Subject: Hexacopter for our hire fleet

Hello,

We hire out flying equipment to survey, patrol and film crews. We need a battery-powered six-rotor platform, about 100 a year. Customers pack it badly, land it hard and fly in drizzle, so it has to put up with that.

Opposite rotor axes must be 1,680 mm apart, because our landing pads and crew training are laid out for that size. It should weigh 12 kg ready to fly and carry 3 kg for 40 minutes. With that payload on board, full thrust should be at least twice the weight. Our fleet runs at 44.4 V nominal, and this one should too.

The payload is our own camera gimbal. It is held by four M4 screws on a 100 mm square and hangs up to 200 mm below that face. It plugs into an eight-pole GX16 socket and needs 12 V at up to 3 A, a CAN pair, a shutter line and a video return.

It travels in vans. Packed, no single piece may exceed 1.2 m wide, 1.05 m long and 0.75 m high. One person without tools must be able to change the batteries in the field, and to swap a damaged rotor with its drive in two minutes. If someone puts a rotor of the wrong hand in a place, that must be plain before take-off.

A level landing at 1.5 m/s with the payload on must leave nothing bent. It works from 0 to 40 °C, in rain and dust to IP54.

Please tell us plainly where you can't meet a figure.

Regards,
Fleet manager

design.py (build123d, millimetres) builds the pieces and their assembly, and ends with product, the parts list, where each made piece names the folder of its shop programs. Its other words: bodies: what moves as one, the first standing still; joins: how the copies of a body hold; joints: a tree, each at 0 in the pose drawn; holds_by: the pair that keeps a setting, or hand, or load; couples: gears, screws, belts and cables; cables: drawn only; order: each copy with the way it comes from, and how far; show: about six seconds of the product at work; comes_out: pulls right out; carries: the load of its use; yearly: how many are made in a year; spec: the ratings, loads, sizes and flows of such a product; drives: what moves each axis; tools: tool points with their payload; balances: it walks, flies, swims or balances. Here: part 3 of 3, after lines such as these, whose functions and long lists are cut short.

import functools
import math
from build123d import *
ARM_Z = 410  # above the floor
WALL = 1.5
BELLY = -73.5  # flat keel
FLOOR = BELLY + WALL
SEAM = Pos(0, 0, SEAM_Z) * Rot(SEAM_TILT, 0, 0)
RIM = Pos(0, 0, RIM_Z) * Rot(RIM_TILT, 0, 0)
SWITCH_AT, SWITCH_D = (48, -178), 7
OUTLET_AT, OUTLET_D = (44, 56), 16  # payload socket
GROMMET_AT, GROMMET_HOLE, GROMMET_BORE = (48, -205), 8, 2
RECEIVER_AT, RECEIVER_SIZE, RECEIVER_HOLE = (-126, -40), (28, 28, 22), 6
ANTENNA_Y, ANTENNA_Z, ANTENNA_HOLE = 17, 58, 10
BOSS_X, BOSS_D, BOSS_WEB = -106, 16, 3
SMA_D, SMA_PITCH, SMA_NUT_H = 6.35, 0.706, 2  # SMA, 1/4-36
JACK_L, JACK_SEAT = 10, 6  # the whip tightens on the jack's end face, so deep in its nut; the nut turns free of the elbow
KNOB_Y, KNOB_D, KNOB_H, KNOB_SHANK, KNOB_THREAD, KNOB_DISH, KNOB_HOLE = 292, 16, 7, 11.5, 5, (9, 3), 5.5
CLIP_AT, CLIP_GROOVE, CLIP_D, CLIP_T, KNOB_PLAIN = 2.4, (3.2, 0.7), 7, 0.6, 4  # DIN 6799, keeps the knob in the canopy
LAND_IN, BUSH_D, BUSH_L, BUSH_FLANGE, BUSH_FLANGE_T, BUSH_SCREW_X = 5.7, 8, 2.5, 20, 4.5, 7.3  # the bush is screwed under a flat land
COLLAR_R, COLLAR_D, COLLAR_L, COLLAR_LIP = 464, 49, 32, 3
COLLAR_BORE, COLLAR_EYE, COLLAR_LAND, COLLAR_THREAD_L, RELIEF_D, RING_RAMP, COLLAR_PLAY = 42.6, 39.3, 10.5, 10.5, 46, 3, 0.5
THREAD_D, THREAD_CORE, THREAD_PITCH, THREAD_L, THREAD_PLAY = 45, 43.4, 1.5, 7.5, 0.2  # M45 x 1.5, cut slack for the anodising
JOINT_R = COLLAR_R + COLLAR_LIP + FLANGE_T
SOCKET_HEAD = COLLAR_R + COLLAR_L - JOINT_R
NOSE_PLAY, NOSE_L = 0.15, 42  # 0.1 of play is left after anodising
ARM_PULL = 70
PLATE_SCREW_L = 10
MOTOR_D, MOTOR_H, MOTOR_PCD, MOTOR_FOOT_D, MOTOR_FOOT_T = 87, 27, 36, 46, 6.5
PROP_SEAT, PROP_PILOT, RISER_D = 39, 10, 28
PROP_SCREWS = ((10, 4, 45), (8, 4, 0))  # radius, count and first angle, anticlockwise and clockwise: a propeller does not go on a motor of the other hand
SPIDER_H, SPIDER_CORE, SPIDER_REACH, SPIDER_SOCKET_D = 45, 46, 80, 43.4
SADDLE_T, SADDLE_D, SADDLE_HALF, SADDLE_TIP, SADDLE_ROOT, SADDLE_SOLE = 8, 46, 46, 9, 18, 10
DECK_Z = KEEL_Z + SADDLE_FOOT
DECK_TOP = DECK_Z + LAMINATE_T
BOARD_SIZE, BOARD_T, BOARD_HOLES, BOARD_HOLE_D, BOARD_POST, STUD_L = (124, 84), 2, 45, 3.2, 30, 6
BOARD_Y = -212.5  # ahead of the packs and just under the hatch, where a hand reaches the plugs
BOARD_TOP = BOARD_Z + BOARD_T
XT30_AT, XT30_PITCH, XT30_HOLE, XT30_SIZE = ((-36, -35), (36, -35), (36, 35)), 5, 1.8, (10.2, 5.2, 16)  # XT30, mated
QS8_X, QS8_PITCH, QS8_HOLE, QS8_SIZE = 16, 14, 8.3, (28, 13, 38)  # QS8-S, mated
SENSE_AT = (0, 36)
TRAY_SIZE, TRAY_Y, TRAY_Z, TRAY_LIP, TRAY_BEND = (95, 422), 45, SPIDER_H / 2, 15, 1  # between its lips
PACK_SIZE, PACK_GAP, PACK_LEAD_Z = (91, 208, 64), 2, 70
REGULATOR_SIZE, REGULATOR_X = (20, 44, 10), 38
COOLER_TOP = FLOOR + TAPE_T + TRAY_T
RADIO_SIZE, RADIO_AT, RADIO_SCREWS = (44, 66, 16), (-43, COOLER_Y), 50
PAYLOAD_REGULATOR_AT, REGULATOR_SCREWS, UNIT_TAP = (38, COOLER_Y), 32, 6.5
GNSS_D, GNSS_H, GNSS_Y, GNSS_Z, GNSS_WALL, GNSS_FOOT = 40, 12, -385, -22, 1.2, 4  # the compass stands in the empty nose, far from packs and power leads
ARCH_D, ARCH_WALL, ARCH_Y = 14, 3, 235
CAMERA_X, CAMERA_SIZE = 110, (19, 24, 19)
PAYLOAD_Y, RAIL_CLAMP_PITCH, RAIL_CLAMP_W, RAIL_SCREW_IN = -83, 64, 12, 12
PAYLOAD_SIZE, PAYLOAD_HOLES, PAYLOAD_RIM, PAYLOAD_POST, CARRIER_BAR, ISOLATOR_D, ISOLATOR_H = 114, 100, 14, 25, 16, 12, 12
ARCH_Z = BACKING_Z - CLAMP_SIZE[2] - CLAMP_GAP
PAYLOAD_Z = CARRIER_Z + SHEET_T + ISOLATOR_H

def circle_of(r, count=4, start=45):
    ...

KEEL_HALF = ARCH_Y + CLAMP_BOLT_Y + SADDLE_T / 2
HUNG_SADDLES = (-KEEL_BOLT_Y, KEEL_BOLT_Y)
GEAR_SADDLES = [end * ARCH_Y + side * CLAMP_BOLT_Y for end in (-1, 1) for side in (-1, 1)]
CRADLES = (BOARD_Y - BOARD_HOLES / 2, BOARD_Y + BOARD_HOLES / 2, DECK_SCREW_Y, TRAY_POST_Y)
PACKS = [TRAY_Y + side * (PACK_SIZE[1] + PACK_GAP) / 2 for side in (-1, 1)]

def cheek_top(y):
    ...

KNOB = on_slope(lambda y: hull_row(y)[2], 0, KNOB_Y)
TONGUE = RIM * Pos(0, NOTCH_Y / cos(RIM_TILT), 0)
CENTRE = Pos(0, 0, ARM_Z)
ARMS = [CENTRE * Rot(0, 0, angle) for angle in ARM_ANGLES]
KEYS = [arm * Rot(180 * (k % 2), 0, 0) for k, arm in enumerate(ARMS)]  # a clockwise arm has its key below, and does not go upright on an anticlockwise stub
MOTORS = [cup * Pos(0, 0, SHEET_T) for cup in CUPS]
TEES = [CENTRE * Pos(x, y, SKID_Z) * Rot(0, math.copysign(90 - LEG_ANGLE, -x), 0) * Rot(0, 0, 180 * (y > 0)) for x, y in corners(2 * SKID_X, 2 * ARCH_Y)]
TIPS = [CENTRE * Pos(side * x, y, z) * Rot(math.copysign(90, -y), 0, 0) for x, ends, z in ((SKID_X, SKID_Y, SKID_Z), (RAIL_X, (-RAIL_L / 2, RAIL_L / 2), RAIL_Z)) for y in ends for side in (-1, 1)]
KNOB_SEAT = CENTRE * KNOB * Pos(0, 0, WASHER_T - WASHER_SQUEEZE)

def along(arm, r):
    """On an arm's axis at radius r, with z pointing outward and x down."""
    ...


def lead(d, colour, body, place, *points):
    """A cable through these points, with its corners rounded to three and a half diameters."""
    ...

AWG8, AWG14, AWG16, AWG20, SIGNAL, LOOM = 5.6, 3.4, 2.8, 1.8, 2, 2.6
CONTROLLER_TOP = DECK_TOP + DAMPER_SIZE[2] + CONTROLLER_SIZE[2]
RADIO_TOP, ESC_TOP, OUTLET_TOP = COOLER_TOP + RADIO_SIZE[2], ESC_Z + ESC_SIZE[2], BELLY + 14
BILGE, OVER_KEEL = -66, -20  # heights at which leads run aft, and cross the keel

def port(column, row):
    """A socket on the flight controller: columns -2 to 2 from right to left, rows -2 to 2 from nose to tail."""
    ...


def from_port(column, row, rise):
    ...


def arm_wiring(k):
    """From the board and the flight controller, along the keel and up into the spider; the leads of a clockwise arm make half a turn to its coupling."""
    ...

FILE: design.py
def body_wiring():
    cables = []
    wire = lambda d, colour, *points: cables.append(lead(d, colour, "frame", CENTRE, *points))
    over = lambda start, end, z=OVER_KEEL: (start, (*start[:2], z), (*end[:2], z), end)
    half, level, high = REGULATOR_SIZE[1] / 2, DECK_TOP + REGULATOR_SIZE[2] / 2, CONTROLLER_TOP + 14
    (radio_x, radio_y), (supply_x, supply_y), (outlet_x, outlet_y) = RADIO_AT, PAYLOAD_REGULATOR_AT, OUTLET_AT
    for pole, colour in ((-1, "black"), (1, "red")):
        x, top = QS8_X + pole * QS8_PITCH / 2, BOARD_TOP + QS8_SIZE[2]  # the front pack, then the rear one, to the board
        wire(AWG8, colour, (x, PACKS[0] - PACK_SIZE[1] / 2, PACK_LEAD_Z), (x, BOARD_Y, PACK_LEAD_Z), (x, BOARD_Y, top))
        x, y, z = x - 2 * QS8_X, PACKS[1] - PACK_SIZE[1] / 2 + 13, PACK_LEAD_Z + 3 * (pole + 1)
        wire(AWG8, colour, (-PACK_SIZE[0] / 2, y, z), (-67, y, z), (-52, -183, z), (x, BOARD_Y, z), (x, BOARD_Y, top))
        pin, top = pole * XT30_PITCH / 2, BOARD_TOP + XT30_SIZE[2]  # the board to the regulators
        for x, y in XT30_AT[:2]:
            wire(AWG20, colour, *over((x + pin, BOARD_Y + y, top), (x + pin, BOARD_Y + y - 14, level), top + 7), (x + pin, BOARD_Y - half, level))
        x, y = XT30_AT[2]
        wire(AWG20, colour, *over((x + pin, BOARD_Y + y, top), (56 + pin, -166, BILGE), top + 7), (60 + pin, 72, BILGE), (supply_x + pin, supply_y - half, COOLER_TOP + REGULATOR_SIZE[2] / 2))
    for side in (-1, 1):  # 5 V to the flight controller, twice
        y = port(2, -2)[1]
        wire(LOOM, "red", (side * REGULATOR_X, BOARD_Y + half, level), *over((side * REGULATOR_X, y, level), (*port(2 * side, -2), CONTROLLER_TOP), CONTROLLER_TOP + 9.5))
    wire(SIGNAL, "white", *over((SENSE_AT[0], BOARD_Y + SENSE_AT[1], BOARD_TOP), (*port(-1, -2), CONTROLLER_TOP), BOARD_TOP + 7.5))  # current and voltage
    wire(SIGNAL, "yellow", *over((*port(1, -2), CONTROLLER_TOP), (SWITCH_AT[0], -162, -25), high), (*SWITCH_AT, -42), (*SWITCH_AT, BELLY + 19.1))
    wire(LOOM, "blue", *over((*port(1, -1), CONTROLLER_TOP), (40, port(1, -1)[1], BILGE), high), (outlet_x, 20, BILGE), (outlet_x, 36, -48), (outlet_x, outlet_y - 4, -48), (outlet_x, outlet_y - 4, OUTLET_TOP))  # gimbal and shutter
    wire(LOOM, "grey", *over((*port(-1, 0), CONTROLLER_TOP), (-39, port(1, 0)[1], BILGE), high), (-44, 30, BILGE), (-44, 56, -42), (-44, radio_y - 24, -42), (-44, radio_y - 24, RADIO_TOP))  # telemetry
    y, z = GNSS_Y + GNSS_D / 2, GNSS_Z + 3
    wire(LOOM, "black", *over((*port(-1, -1), CONTROLLER_TOP), (-46, port(1, -1)[1], BILGE), high), (-60, -200, BILGE), (-60, -265, BILGE + 2), (0, y + 25, z), (0, y, z))  # GNSS and compass
    wire(SIGNAL, "grey", *from_port(-1, 1, 14), (-34, -120, high), (-56, -140, high), (-80, -105, 30), (*RECEIVER_AT, 26), (*RECEIVER_AT, cheek_top(RECEIVER_AT[1])))
    supply_top = COOLER_TOP + REGULATOR_SIZE[2]
    wire(LOOM, "red", *over((supply_x, supply_y, supply_top), (radio_x + 10, supply_y, RADIO_TOP)))  # 12 V to the radio
    wire(LOOM, "white", *over((*port(1, 0), CONTROLLER_TOP), (45, port(1, 0)[1], BILGE), high), (52, 30, BILGE), (52, 56, -38), (supply_x + 7, supply_y + 14, -38), (supply_x + 7, supply_y + 14, supply_top))  # the 12 V regulator's temperature and switching
    wire(LOOM, "red", *over((supply_x, supply_y - 14, supply_top), (outlet_x + 3, outlet_y + 3, OUTLET_TOP), -48))  # 12 V to the payload
    wire(SIGNAL, "black", *over((outlet_x - 3, outlet_y + 3, OUTLET_TOP), (radio_x + 10, radio_y - 6, RADIO_TOP), -26))  # the payload's video
    wire(SIGNAL, "black", (radio_x - 10, radio_y + 26, RADIO_TOP), (radio_x - 10, radio_y + 26, -36), (-56, 170, -20), (-56, 170, 40), (-64, ANTENNA_Y + 30, ANTENNA_Z), (-64, ANTENNA_Y, ANTENNA_Z), (BOSS_X + BOSS_WEB + 12, ANTENNA_Y, ANTENNA_Z))  # coax
    wire(SIGNAL, "black", *over((radio_x + 10, radio_y + 26, RADIO_TOP), (66, radio_y + 26, BILGE + 3), -25), (68, -120, BILGE + 3), (60, -165, BILGE), (60, -190, -54), (*GROMMET_AT, -54), (*GROMMET_AT, BELLY - 12),
         (CAMERA_X, GROMMET_AT[1], ARCH_Z + 6), (CAMERA_X, CAMERA_SIZE[1] / 2 - 2 - ARCH_Y, ARCH_Z + 6))  # the pilot camera
    return cables


# Order of assembly

def put(names, way=(0, 0, 1), travel=30, **more):
    return {"put": [names] if isinstance(names, str) else list(names), "from": [round(v, 5) for v in way], "travel": travel, **more}


def group(name, steps, way=None, travel=0, **more):
    return [{"group": name, "steps": steps}, put("@" + name, way, travel) if way else {"put": ["@" + name], **more}]


def named(piece, first, last=None):
    return [f"{piece}-{n}" for n in range(first, (last or first) + 1)]


def share(piece, k, each=1):
    """The copies that belong to arm k."""
    return named(piece, k * each + 1, (k + 1) * each)


def way_of(place, x=0, y=0, z=1):
    return tuple((place * Pos(x, y, z)).position - place.position)


def handed(piece, k):
    return f"{('Anticlockwise', 'Clockwise')[k % 2]} {piece}-{k // 2 + 1}"


def propeller(k):
    return handed("propeller", k)


def stator_parts(k):
    return [*share("Motor base", k), *share("Motor stator", k), *share("Motor winding", k), *share("Bearing outer ring", k, 2)]


def rotor_parts(k):
    return [*share("Motor rotor", k), handed("motor bell", k), *share("Motor shaft", k), *share("Bearing inner ring", k, 2)]


UPWARD, BELOW = (0, 0, 1), (0, 0, -1)


def side_screws(piece, k):
    return [put(name, way_of(ARMS[k], 0, side, 0), 10) for name, side in zip(share(piece, k, 2), (1, -1))]


def stub_steps(k):
    """The epoxy is spread inside the tube and inside the spider's socket, away from the collar; a jig holds the six tubes level while it cures."""
    out, back = way_of(ARMS[k], 1, 0, 0), way_of(ARMS[k], -1, 0, 0)
    return [*group(f"stub {k + 1}", [
        put(share("Spigot", k)), put(share("Collar ring", k), back, 45), put(share("Key pin", k) + share("Plug dowel", k), way_of(KEYS[k]), 10), put(share("Arm plug", k), out, 25), put(share("O-ring", k), out, 30),
        put(share("Collar", k), back, 75), put(share("Long stub tube", k), back, 40), *side_screws("Spigot screw", k), put(share("Sleeve cuff", k), back, 380)], out, 380),
        put(share("Stub pin", k), UPWARD, 160)]


def arm_steps(k):
    out, back = way_of(ARMS[k], 1, 0, 0), way_of(ARMS[k], -1, 0, 0)
    drive = [put(share("Motor plate", k)), put(share("Plate nut", k, 4), UPWARD, 10), put(stator_parts(k) + rotor_parts(k), UPWARD, 20), put(share("Motor screw", k, 4), BELOW, 15)]
    socket = [put(share("Socket", k)), put(share("Arm receptacle", k), back, 70)]
    cup = [put(share("Motor cup", k)), put(share("Post bush", k, 4), UPWARD, 40)]
    return group(f"arm {k + 1}", [
        put(share("Arm tube", k)), *group(f"socket {k + 1}", socket, back, 55), *side_screws("Socket screw", k),
        put(share("Arm bung", k), out, 15), *group(f"cup {k + 1}", cup, out, 40), put(share("Cup screw", k), BELOW, 10),
        put(share("Speed controller", k), UPWARD, 75), put(share("Controller screw", k, 2), UPWARD, 70), *group(f"drive {k + 1}", drive, UPWARD, 45),
        put(share("Plate screw", k, 4), BELOW, 50)], out, ARM_PULL)

def gear_steps():
    steps = [put(named("Arch", 1, 2)), put("Pilot camera-1")]
    for n, tee in enumerate(TEES):
        steps += group(f"tee {n + 1}", [put(share("Skid tee", n)), put(share("Insert", n), way_of(tee, -1, 0, 0), 10)], way_of(tee, z=-1), 30)
        steps.append(put(share("Tee screw", n), way_of(tee, 1, 0, 0), 15))
    steps.append(put(named("Skid", 1, 2), (0, -1, 0), 600))
    for n in range(4):
        steps += group(f"hanger {n + 1}", [put(share("Rail hanger", n)), put(share("Insert", n + 4, 2), BELOW, 30)], BELOW, 20)
    steps += [put(named("Hanger cap", 1, 4), UPWARD, 15), put(named("Hanger screw", 1, 8), UPWARD, 20)]
    mount = [put(named("Rail clamp", 1, 4)), put(named("Insert", 5, 8), BELOW, 10), put("Payload carrier-1"), put(named("Carrier screw", 1, 4), UPWARD, 15), put(named("Isolator", 1, 4), UPWARD, 20),
             put(named("Isolator screw", 1, 4), BELOW, 10), put("Payload plate-1", UPWARD, 20), put(named("Isolator screw", 5, 8), UPWARD, 10),
             put(named("Payload post", 1, 4), BELOW, 35), put(named("Post screw", 1, 4), UPWARD, 15)]
    steps += [*group("payload mount", mount, BELOW, 40), put(named("Payload rail", 1, 2), (0, -1, 0), 520)]
    steps += [put([f"Red tip-{n + 1}" for n, tip in enumerate(TIPS) if tip.position.Y * end > 0], (0, end, 0), 25) for end in (-1, 1)]
    return group("landing gear", steps, BELOW, 40)


def keel_steps():
    """Built on the bench, from the middle outward, and lowered through the hatch nose first."""
    steps = [put("Keel-1")]
    for y, n, piece in sorted([*((y, n, "Keel saddle") for n, y in enumerate((*HUNG_SADDLES, *GEAR_SADDLES))), *((y, n, "Cradle") for n, y in enumerate(CRADLES))], key=lambda row: abs(row[0])):
        end, travel = (0, math.copysign(1, y), 0), KEEL_HALF + 10 - abs(y)
        if piece == "Cradle":
            steps += group(f"cradle {n + 1}", [put(share(piece, n)), put(share("Insert", n + 8, 2), UPWARD, 10)], end, travel)
        else:
            steps += [put(share(piece, n), end, travel), put(share("Spring pin", n), (1, 0, 0), 70)]
    return group("keel", steps, turn={"at": [0, -KEEL_HALF, ARM_Z + FLOOR], "axis": [1, 0, 0], "angle": 16}, path=[[0, -45, 25], [0, 0, 35], [0, 85, 0], [0, 0, 200]])


def body_steps():
    cooler = [put("Cooling plate-1"), put(["Data radio-1", "Payload regulator-1"], UPWARD, 20), put(named("Cooler screw", 1, 4), BELOW, 10), put("Cooler tape-1", BELOW, 10)]
    gnss = [put("GNSS bracket-1"), put("GNSS receiver-1", UPWARD, 20)]
    steps = [put("Body-1"), {"put": ["Latch bush-1"], "path": [list(way_of(KNOB, z=-6)), [0, -70, 0], [0, 0, 60]]}, put(named("Bush screw", 1, 2), way_of(KNOB), 15),
             put("Antenna boss-1", (-1, 0, 0), 20), {"put": ["Antenna jack-1"], "path": [[95, 0, 0], [0, 0, 120]]}, put("Antenna nut-1", (-1, 0, 0), 15),
             *group("GNSS", gnss, path=[[0, 0, 3], [0, 200, 0], [0, 0, 200]]), *group("cooler", cooler, path=[[0, 0, 4], [0, -190, 0], [0, 0, 240]]),
             put("Vent-1", UPWARD, 240), put("Arming switch-1", UPWARD, 240), put("Switch nut-1", BELOW, 15),
             put(["Grommet-1", *named("Belly drain", 1, 2)], BELOW, 10), put("Payload socket-1", BELOW, 25), put("Payload socket nut-1", UPWARD, 240),
             *({"put": named("Backing plate", first, first + 1), "path": [[0, 0, 40], [0, shift, 0], [0, 0, 200]]} for first, shift in ((1, 100), (3, -100))), *keel_steps()]
    for n in range(4):  # the foam holds the spacers
        steps += group(f"belly seal {n + 1}", [put(share("Backing plate", n + 4)), put(share("Belly seal", n), UPWARD, 10), put(share("Belly spacer", n, 2), UPWARD, 10)], BELOW, 15)
    steps += [put(named("Belly clamp", 1, 4), BELOW, 15), *gear_steps(), put(named("Belly clamp", 5, 8), BELOW, 15), put(named("Clamp bolt", 1, 8), BELOW, 35)]
    deck = [put("Centre deck-1"), put(named("Avionics regulator", 1, 2) + named("Damper", 1, 4))]
    board = [put("Distribution board-1"), put(named("Arm power plug", 1, 6)), put(named("Regulator plug", 1, 3)), put(named("Battery plug", 1, 2))]
    roll = {"at": [SADDLE_HALF, 0, ARM_Z - SPIDER_H / 2], "axis": [0, 1, 0], "angle": 70}  # the spider passes the hatch on edge
    return [*steps, *group("deck", deck, path=[[0, 0, 5], [0, 30, 0], [0, 0, 200]]), put(named("Board standoff", 1, 4) + named("Tray standoff", 1, 2) + named("Deck screw", 1, 2), UPWARD, 200),
            {"put": ["Spider-1"], "turn": roll, "path": [[0, 0, 35], [-45, 0, 0], [0, 0, 200]]}, put(named("Keel bolt", 1, 4), UPWARD, 160), *(step for k in range(6) for step in stub_steps(k)),
            *group("board", board, path=[[0, 0, 16], [0, 80, 0], [0, 0, 160]]), put(named("Board screw", 1, 4), UPWARD, 160), put("Flight controller-1", UPWARD, 200),
            put("Control receiver-1"), put("Whip antenna-1", (-1, 0, 0), 20)]


def closing_steps():
    tray = [put("Battery tray-1"), put(named("Tray pad", 1, 2) + named("Tray buffer", 1, 8), UPWARD, 20)]
    steps = [*group("tray", tray, path=[[0, 0, 30], [0, -40, 0], [0, 0, 32], [0, -25, 0], [0, 0, 100]]), put(named("Tray screw", 1, 4), UPWARD, 160),
             {"put": ["Battery-2"], "path": [[0, 0, 1], [0, -60, 0], [0, 0, 120]]}, put("Battery-1", UPWARD, 120), {"put": named("Battery strap", 1, 4), "in_place": "tied"}, put("Gasket-1", way_of(SEAM), 20)]
    # The knob, as it is undone, lifts the canopy's tail, pulls the barbs off the rim and draws the tongue back up the slope of the lip
    pivot = Plane(KNOB_SEAT * Pos(0, 0, -KNOB_SHANK * 0.7)).intersect(Axis(CENTRE * TONGUE * Rot(6, 0, 0)))
    canopy = [put("Canopy-1"), put(["Tongue-1", "Front canopy bow-1", "Rear canopy bow-1"], BELOW, 60),
              *group("knob", [put("Canopy knob-1"), put("Knob washer-1", way_of(KNOB, z=-1), 15)], way_of(KNOB), 20), put("Knob clip-1", (-1, 0, 0), 8)]
    steps += group("canopy", canopy, turn={"at": list(pivot), "axis": [1, 0, 0], "angle": 3}, path=[list(way_of(RIM, 0, 6, 1)), [0, 0, 90]])
    return steps + [put(map(propeller, range(6)), UPWARD, 20), put(named("Propeller cap", 1, 6), UPWARD, 10), put(named("Propeller screw", 1, 24), UPWARD, 25)]


def made(folder, material, finish, **more):
    return {"folder": folder, "material": material, "finish": finish, **more}


def unit(name, finish, grams, **more):
    return {"bought": name, "finish": finish, "grams": grams, **more}


def thread(d, pitch, z0, z1, x=0, y=0, male=False):
    return {"male": male, "d": d, "pitch": pitch, "from": [x, y, z0], "to": [x, y, z1]}


def joined(kind, *pairs):
    return [[a, b, kind] for ones, others in pairs for a, b in zip(ones, others if isinstance(others, list) else [others] * len(ones))]


def six(piece):
    return named(piece, 1, 6)


def each(names, times):
    return [name for name in names for _ in range(times)]


def base_threads(pitch):
    return [thread(3, 0.5, 0, UNIT_TAP, y=side * pitch / 2) for side in (-1, 1)]


def standoff_threads(length):
    return [thread(3, 0.5, 0, -STUD_L, male=True), thread(3, 0.5, length, length - 10)]


ORANGE, BLACK, ANODISED, ALUMINIUM = "#ff4e10 paint", "black plastic", "black anodised", "aluminium 6061-T6"
HARD_ALUMINIUM = "aluminium 7075-T6"
LAMINATE = "phenolic laminate"
MOTOR = "brushless outrunner motor 8108, 100 rpm/V, 12S, 25 A, with two 6802 bearings; propeller screws on a 20 mm circle, clockwise 16 mm"
ROTORS = [f"rotor {k + 1}" for k in range(6)]

product = {
    "name": "Industrial hexacopter, 1680 mm wheelbase",
    "yearly": 100,
    "pieces": {
        "Body": made("body", "PA6", ORANGE),
        "Canopy": made("canopy", "ABS", ORANGE),
        "Sleeve cuff": made("sleeve_cuff", "rubber EPDM", "#ff4e10 rubber"),
        "Tongue": made("tongue", "PA12", BLACK),
        "Front canopy bow": made("front_canopy_bow", "PA12", BLACK),
        "Rear canopy bow": made("rear_canopy_bow", "PA12", BLACK),
        "Canopy knob": made("canopy_knob", "stainless steel 303", "stainless steel", threads=[thread(KNOB_THREAD, 0.8, -KNOB_PLAIN, -KNOB_SHANK, male=True)]),
        "Latch bush": made("latch_bush", ALUMINIUM, "aluminium", threads=[thread(KNOB_THREAD, 0.8, BUSH_L, -BUSH_FLANGE_T), *(thread(3, 0.5, 0, -BUSH_FLANGE_T, side * BUSH_SCREW_X) for side in (-1, 1))]),
        "Antenna boss": made("antenna_boss", "PA12", ORANGE),
        "Spider": made("spider", ALUMINIUM, ANODISED),
        "Keel": made("keel", ALUMINIUM, ANODISED),
        "Keel saddle": made("keel_saddle", ALUMINIUM, ANODISED),
        "Cradle": made("cradle", "PA12", BLACK),
        "Long stub tube": made("long_stub_tube", ALUMINIUM, ORANGE),
        "Arm tube": made("arm_tube", ALUMINIUM, ORANGE),
        "Arm bung": made("arm_bung", "foam", "black rubber"),
        "Spigot": made("spigot", ALUMINIUM, ANODISED),
        "Socket": made("socket", ALUMINIUM, ANODISED, threads=[thread(THREAD_D, THREAD_PITCH, SOCKET_HEAD - THREAD_L, SOCKET_HEAD, male=True)]),
        "Collar": made("collar", ALUMINIUM, ANODISED, threads=[thread(THREAD_D, THREAD_PITCH, COLLAR_L, COLLAR_L - COLLAR_THREAD_L)]),  # finely knurled
        "Motor cup": made("motor_cup", "PC-ABS", ORANGE),
        "Motor plate": made("motor_plate", ALUMINIUM, ANODISED),
        "Propeller cap": made("propeller_cap", ALUMINIUM, ANODISED),
        "Centre deck": made("centre_deck", LAMINATE, BLACK),
        "Battery tray": made("battery_tray", "aluminium 5052-H32", ANODISED),
        "Tray pad": made("tray_pad", "foam", "black rubber"),  # faced with slick tape
        "Tray buffer": made("tray_buffer", "foam", "black rubber"),
        "Damper": made("damper", "foam", "grey rubber"),
        "Distribution board": made("distribution_board", "FR4", "green plastic"),
        "Cooling plate": made("cooling_plate", ALUMINIUM, ANODISED),  # the units sit on it in thermal compound
        "Cooler tape": made("cooler_tape", "foam", "black rubber"),
        "Backing plate": made("backing_plate", ALUMINIUM, ANODISED),
        "Belly seal": made("belly_seal", "foam", "black rubber"),  # faced with slick tape
        "GNSS bracket": made("gnss_bracket", "PA12", BLACK),
        "Arch": made("arch", HARD_ALUMINIUM, "white paint"),
        "Belly clamp": made("belly_clamp", ALUMINIUM, ANODISED),
        "Skid tee": made("skid_tee", "PA12", "white plastic"),
        "Skid": made("skid", ALUMINIUM, ANODISED),
        "Payload rail": made("payload_rail", HARD_ALUMINIUM, ANODISED),
        "Rail hanger": made("rail_hanger", "PA12", BLACK),
        "Hanger cap": made("hanger_cap", "PA12", "white plastic"),
        "Rail clamp": made("rail_clamp", "PA12", BLACK),
        "Payload carrier": made("payload_carrier", HARD_ALUMINIUM, ANODISED),
        "Payload plate": made("payload_plate", LAMINATE, BLACK),
        "Motor base": unit(MOTOR, ANODISED, 38, threads=[thread(4, 0.7, 0, MOTOR_FOOT_T, x, y) for x, y in circle_of(MOTOR_PCD / 2)]),
        "Motor stator": unit(MOTOR, "dark grey paint", 68),
        "Motor winding": unit(MOTOR, "copper", 52),
        "Motor rotor": unit(MOTOR, "blackened steel", 54),
        **{f"{hand} motor bell": unit(MOTOR, ANODISED, 38, threads=[thread(3, 0.5, PROP_SEAT, PROP_SEAT - 9, x, y) for x, y in circle_of(*screws)])
           for hand, screws in zip(("Anticlockwise", "Clockwise"), PROP_SCREWS)},
        "Motor shaft": unit(MOTOR, "stainless steel", 14),
        "Bearing inner ring": unit(MOTOR, "steel", 2.5),
        "Bearing outer ring": unit(MOTOR, "steel", 4.5),
        "Anticlockwise propeller": unit("carbon propeller 29 x 9.5 inch, anticlockwise, screws on a 20 mm circle", "#1e1e20 plastic", 100),
        "Clockwise propeller": unit("carbon propeller 29 x 9.5 inch, clockwise, screws on a 16 mm circle", "#1e1e20 plastic", 100),
        "Speed controller": unit("potted brushless speed controller 12S 50 V 40 A with input capacitors, XT30 (2+2) inlet and MR30 motor socket", "dark grey paint", 45),
        "Arm plug": unit("gold-plated arm connector 60 V 40 A, two power contacts and a signal pair that float 0.5 mm, keyed female insert", BLACK, 9.5),
        "Arm receptacle": unit("gold-plated arm connector 60 V 40 A, two power contacts and a signal pair, keyed and potted male insert", BLACK, 9),
        "Arm power plug": unit("XT60 connector 60 A, board socket with its plug", "yellow plastic", 7),
        "Regulator plug": unit("XT30 connector 30 A, board socket with its plug", "yellow plastic", 2),
        "Battery plug": unit("QS8-S anti-spark connector 180 A, board socket with its plug", BLACK, 34),
        "Battery": unit("lithium polymer battery pack 6S 22.2 V 25 Ah with protection and thermistor", "#3c4654 plastic", 2550),
        "Battery strap": unit("hook-and-loop battery strap 20 x 400", "red fabric", 9, material="fabric"),
        "Flight controller": unit("flight controller 5 V 3 W with gyros, accelerometers and barometer", "#303034 plastic", 73),
        "Avionics regulator": unit("step-down regulator 60 V to 5 V 5 A", "#2850a0 plastic", 18),
        "Payload regulator": unit("step-down regulator 60 V to 12 V 5 A on an aluminium base, with switching input and temperature output", "#2850a0 plastic", 18, threads=base_threads(REGULATOR_SCREWS)),
        "Data radio": unit("telemetry and video radio 12 V 6 W", "aluminium", 70, threads=base_threads(RADIO_SCREWS)),
        "Control receiver": unit("control receiver 5 V 0.5 W in a sealed case", "#a8a8ac plastic", 18),
        "GNSS receiver": unit("GNSS receiver with compass 5 V 0.5 W", "white plastic", 22),
        "Pilot camera": unit("pilot camera 12 V 1 W with tube saddle", "#8c8c90 plastic", 9),
        "Whip antenna": unit("SMA whip antenna with elbow", BLACK, 28, threads=[{"male": False, "d": SMA_D, "pitch": SMA_PITCH, "from": [0, 0, 0], "to": [-JACK_SEAT, 0, 0]}]),
        "Antenna jack": unit("SMA bulkhead jack with pigtail", "nickel", 5, threads=[thread(SMA_D, SMA_PITCH, -BOSS_WEB, JACK_L, male=True)]),
        "Antenna nut": unit("SMA panel nut 1/4-36", "nickel", 0.5, threads=[thread(SMA_D, SMA_PITCH, 0, SMA_NUT_H)]),
        "Arming switch": unit("panel push button, M7 x 0.75, 30 V 1 A", BLACK, 3, threads=[thread(SWITCH_D, 0.75, -WALL, 3, male=True)]),
        "Switch nut": unit("panel nut M7 x 0.75", "nickel", 0.7, threads=[thread(SWITCH_D, 0.75, 0, 1.8)]),
        "Payload socket": unit("GX16 panel socket, 8 poles, 5 A", "nickel", 13, threads=[thread(OUTLET_D, 1, 0, -14, male=True)]),
        "Payload socket nut": unit("panel nut M16 x 1", "nickel", 3, threads=[thread(OUTLET_D, 1, 0, 3)]),
        "Grommet": unit("cable grommet 8 x 2", "black rubber", 0.5, material="rubber EPDM"),
        "Gasket": unit("self-adhesive hollow silicone seal 6 x 0.6, 50 Shore A, joined into a ring", "#d8420e rubber", 15, material="silicone"),
        "Belly drain": unit("push-in duckbill drain for a 6 mm hole", "black rubber", 0.2, material="silicone"),
        "Knob washer": unit("sealing washer 5 x 12 x 1", "black rubber", 0.1, material="rubber EPDM"),
        "Vent": unit("adhesive membrane vent 16 mm", "white plastic", 0.1),
        "Red tip": unit("push-on end cap for 10 mm tube", "#d8141e rubber", 1, material="rubber"),
        "Isolator": unit("rubber vibration mount 12 x 12, M3 inside at both ends", "black rubber", 3, threads=[thread(3, 0.5, 0, 5), thread(3, 0.5, ISOLATOR_H, ISOLATOR_H - 5)]),
        "Board standoff": unit("aluminium hexagon standoff M3 x 30, male and female", "#b01820 paint", 2, threads=standoff_threads(BOARD_POST)),
        "Tray standoff": unit("aluminium hexagon standoff M3 x 45, male and female", "#b01820 paint", 3, threads=standoff_threads(TRAY_Z - DECK_Z)),
        "Payload post": unit("aluminium hexagon standoff M4 x 25", ANODISED, 2, threads=[thread(4, 0.7, 0, PAYLOAD_POST)]),
        "Belly spacer": unit("aluminium spacer 4.5 x 8 x 3.5", "aluminium", 0.33, material=ALUMINIUM),
        "Post bush": unit("knurled aluminium heat-set compression limiter for M3, 6 x 5", "aluminium", 0.27, material=ALUMINIUM),
        "Stub pin": unit("slotted spring pin ISO 13337 4 x 4", "stainless steel", 0.16, material="stainless spring steel 301"),
        "Spring pin": unit("slotted spring pin ISO 13337 4 x 45", "stainless steel", 1.8, material="stainless spring steel 301"),
        "Plate screw": unit("flanged button head screw ISO 7380-2 M3 x 10", "stainless steel", 0.8, threads=[thread(3, 0.5, 0, -PLATE_SCREW_L, male=True)]),
        "O-ring": {"bought": "ORING 33x1.5"},
        "Collar ring": {"bought": "ORING 40x1.5"},
        "Key pin": {"bought": "ISO2338 4x5"},
        "Plug dowel": {"bought": "ISO2338 2x4"},
        "Knob clip": {"bought": "DIN6799 3.2"},
        # All screws are A2 stainless, the black ones oxidised; those that go into metal have a nylon patch
        "Spigot screw": {"bought": "ISO7380 M3x4", "finish": "blackened steel"},
        "Socket screw": {"bought": "ISO7380 M3x6", "finish": "blackened steel"},
        "Controller screw": {"bought": "TAPPING 2.9x9.5"},
        "Cup screw": {"bought": "TAPPING 2.9x6.5"},
        "Plate nut": {"bought": "CLINCH M3"},
        "Insert": {"bought": "INSERT M3x4"},
        "Motor screw": {"bought": "ISO7380 M4x8"},
        "Post screw": {"bought": "ISO7380 M4x12"},
        "Clamp bolt": {"bought": "ISO4762 M4x35"},
        "Keel bolt": {"bought": "ISO4762 M4x40"},
        "Hanger screw": {"bought": "ISO7380 M3x12", "finish": "blackened steel"},
        "Propeller screw": {"bought": "ISO7380 M3x16", "finish": "blackened steel"},
        **{name: {"bought": f"ISO7380 M3x{length}"} for name, length in (("Bush screw", 6), ("Deck screw", 6), ("Cooler screw", 6), ("Tray screw", 8), ("Board screw", 6), ("Isolator screw", 6), ("Tee screw", 10), ("Carrier screw", 12))},
    },
    "bodies": {
        "frame": ["Body-1"],
        **{f"collar {k + 1}": share("Collar", k) for k in range(6)},
        **{f"arm {k + 1}": [*stator_parts(k), *share("Socket screw", k, 2), *share("Controller screw", k, 2),
                            *(name for piece in ("Socket", "Arm receptacle", "Arm tube", "Arm bung", "Motor cup", "Cup screw", "Speed controller", "Motor plate") for name in share(piece, k)),
                            *(name for piece in ("Plate nut", "Post bush", "Plate screw", "Motor screw") for name in share(piece, k, 4))] for k in range(6)},
        **{ROTORS[k]: [*rotor_parts(k), propeller(k), *share("Propeller cap", k), *share("Propeller screw", k, 4)] for k in range(6)},
    },
    "joins": [
        # Structural epoxy, on anodised aluminium and on primed nylon
        *joined("glue", (six("Long stub tube"), "Spider-1"), (six("Keel saddle") + named("Cradle", 1, 4), "Keel-1"), (six("Spigot"), six("Long stub tube")), (six("Socket"), six("Arm tube")),
                (six("Arm plug"), six("Spigot")), (six("Plug dowel"), six("Spigot")), (six("Arm receptacle"), six("Socket")), (six("Arm tube"), six("Motor cup")),
                (["Tongue-1", "Front canopy bow-1", "Rear canopy bow-1"], "Canopy-1"), (["Antenna boss-1", "GNSS bracket-1"], "Body-1"),
                (named("Skid tee", 1, 4), 2 * named("Skid", 1, 2)), (named("Rail hanger", 1, 4), 2 * named("Payload rail", 1, 2)), (["Pilot camera-1"], "Arch-1")),
        # Elastic polyurethane holds the cuffs in the sleeves, and seals the bungs with their leads
        *joined("glue", (six("Sleeve cuff"), "Body-1"), (six("Arm bung"), six("Arm tube"))),
        # Gasket, vent, tape, pads, dampers and the cool electronic units are self-adhesive
        *joined("glue", (["Gasket-1", "Vent-1", "Control receiver-1", "Cooler tape-1"], "Body-1"), (["Cooler tape-1"], "Cooling plate-1"), (named("Belly seal", 1, 4), named("Backing plate", 5, 8)),
                (named("Damper", 1, 4) + named("Avionics regulator", 1, 2), "Centre deck-1"),
                (named("Damper", 1, 4), "Flight controller-1"), (["GNSS receiver-1"], "GNSS bracket-1"), (named("Tray pad", 1, 2) + named("Tray buffer", 1, 8), "Battery tray-1")),
        *joined("snap", (["Front canopy bow-1", "Rear canopy bow-1"], "Body-1")),
        # The nuts are clinched, and the knurled bushes and inserts are set hot
        *joined("press", (named("Plate nut", 1, 24), each(six("Motor plate"), 4)), (named("Post bush", 1, 24), each(six("Motor cup"), 4)),
                (six("Key pin"), six("Spigot")), (six("Stub pin"), "Spider-1"), (six("Spring pin"), six("Keel saddle")),
                (named("Insert", 1, 24), named("Skid tee", 1, 4) + named("Rail clamp", 1, 4) + each(named("Rail hanger", 1, 4) + named("Cradle", 1, 4), 2)),
                (named("Red tip", 1, 8), 2 * named("Skid", 1, 2) + 2 * named("Payload rail", 1, 2))),
        *joined("clamp", *((named(piece, 1, 4), each(named("Arch", 1, 2), 2)) for piece in ("Skid tee", "Rail hanger", "Hanger cap")), (named("Belly clamp", 1, 8), 2 * each(named("Arch", 1, 2), 2)),
                (named("Rail clamp", 1, 4), 2 * named("Payload rail", 1, 2))),
        # Only the socket of each mated pair is soldered; its plug pulls out with the leads
        *joined("solder", ([*six("Arm power plug"), *named("Regulator plug", 1, 3), *named("Battery plug", 1, 2)], "Distribution board-1")),
        # The straps close by hook and loop
        *joined("tie", (named("Battery strap", 1, 2), "Battery-1"), (named("Battery strap", 3, 4), "Battery-2"), (named("Battery strap", 1, 4), "Battery tray-1")),
    ],
    "joints": [
        *({"name": f"collar {k + 1}", "type": "hinge", "on": "frame", "moves": f"collar {k + 1}", "at": list(along(arm, COLLAR_R).position), "axis": way_of(arm, -1, 0, 0),
           "holds_by": [f"Collar ring-{k + 1}", f"Collar-{k + 1}"]} for k, arm in enumerate(ARMS)),
        *({"name": f"arm {k + 1}", "type": "slide", "on": "frame", "moves": f"arm {k + 1}", "at": list(along(arm, JOINT_R).position), "axis": way_of(arm, 1, 0, 0),
           "range": [0, NOSE_L + 2], "comes_out": True} for k, arm in enumerate(ARMS)),
        *({"name": ROTORS[k], "type": "hinge", "on": f"arm {k + 1}", "moves": ROTORS[k], "at": list(motor.position), "axis": [0, 0, (-1) ** k]} for k, motor in enumerate(MOTORS)),
    ],
    # A collar moves its arm for five turns, the last 7.5 mm; off the thread it turns idle, and the arm is pulled off its spigot by hand
    "couples": [{"follows": f"arm {k + 1}", "drive": f"collar {k + 1}", "ratio": THREAD_PITCH / 360, "between": [f"Socket-{k + 1}", f"Collar-{k + 1}"]} for k in range(6)],
    # 100 rpm/V gives 0.095 N m an ampere: 15 A for good, 25 A at the peak; 3100 rpm under the propeller's load
    "drives": [{"joint": ROTORS[k], "by": [f"Motor stator-{k + 1}", f"Motor rotor-{k + 1}"], "rated": 1.4, "peak": 2.3, "speed": 3100 * 6} for k in range(6)],
    "tools": [{"on": "Payload plate-1", "at": [0, PAYLOAD_Y, ARM_Z + PAYLOAD_Z - PAYLOAD_POST], "payload_kg": 3}],
    "balances": True,
    # Rails:
    #   44.4 V, 34 A in hover and 120 A at the peak: two 6S packs, 8 AWG leads and QS8-S plugs, put in series on the distribution board and led through its shunt.
    #   5 V, 2 x 5 A: two regulators on XT30 plugs behind 3 A fuses, each to its own inlet of the flight controller, which feeds the GNSS and control receivers.
    #   12 V, 5 A: the third regulator, fused alike, to the data radio, through it to the pilot camera, and to the payload socket.
    #   The flight controller reads the third regulator's temperature, and switches it off above 60 °C while the rotors stand.
    # Each motor (20 A from the packs at the peak): a 30 A fuse, XT60, a 14 AWG pair, the coupling's connector, a 14 AWG pair, XT30 (2+2), its 40 A speed controller in the cup, MR30, three phase leads.
    # In the body and the arms the leads are bundled in braided sleeving
    # The two plugs in each cup are greased and wrapped in sealing tape
    # The payload socket's eight poles: 12 V and earth; a CAN pair, a shutter line and their earth from the flight controller; video and its screen to the data radio.
    # Each speed controller: a signal pair from the flight controller through the same connector. The motors have no brake or encoder.
    # Flight controller's inputs: current and voltage from the board, the GNSS and control receivers, the data radio (coax to the whip), the arming switch, the 12 V regulator's temperature.
    # Stopping: the arming switch or the transmitter takes the signal from all six speed controllers; the packs' plugs isolate the aircraft.
    "cables": body_wiring() + [cable for k in range(6) for cable in arm_wiring(k)],
    "order": [*body_steps(), *(step for k in range(6) for step in arm_steps(k)), *closing_steps()],
    "show": [{"move": dict.fromkeys(ROTORS, 180), "seconds": 1.5}, {"move": dict.fromkeys(ROTORS, 720), "seconds": 1.5, "steady": True}, {"move": dict.fromkeys(ROTORS, 2880), "seconds": 3, "steady": True}],
    "carries": [{"on": named("Payload post", 1, 4), "newtons": 30}],
    "spec": {"grams": 12000, "volts": 44.4, "watts": 1250, "run_hours": 0.67, "ip": 54,
             "loads": [{"on": plate, "newtons": 65, "way": UPWARD} for plate in six("Motor plate")]},  # full thrust
}
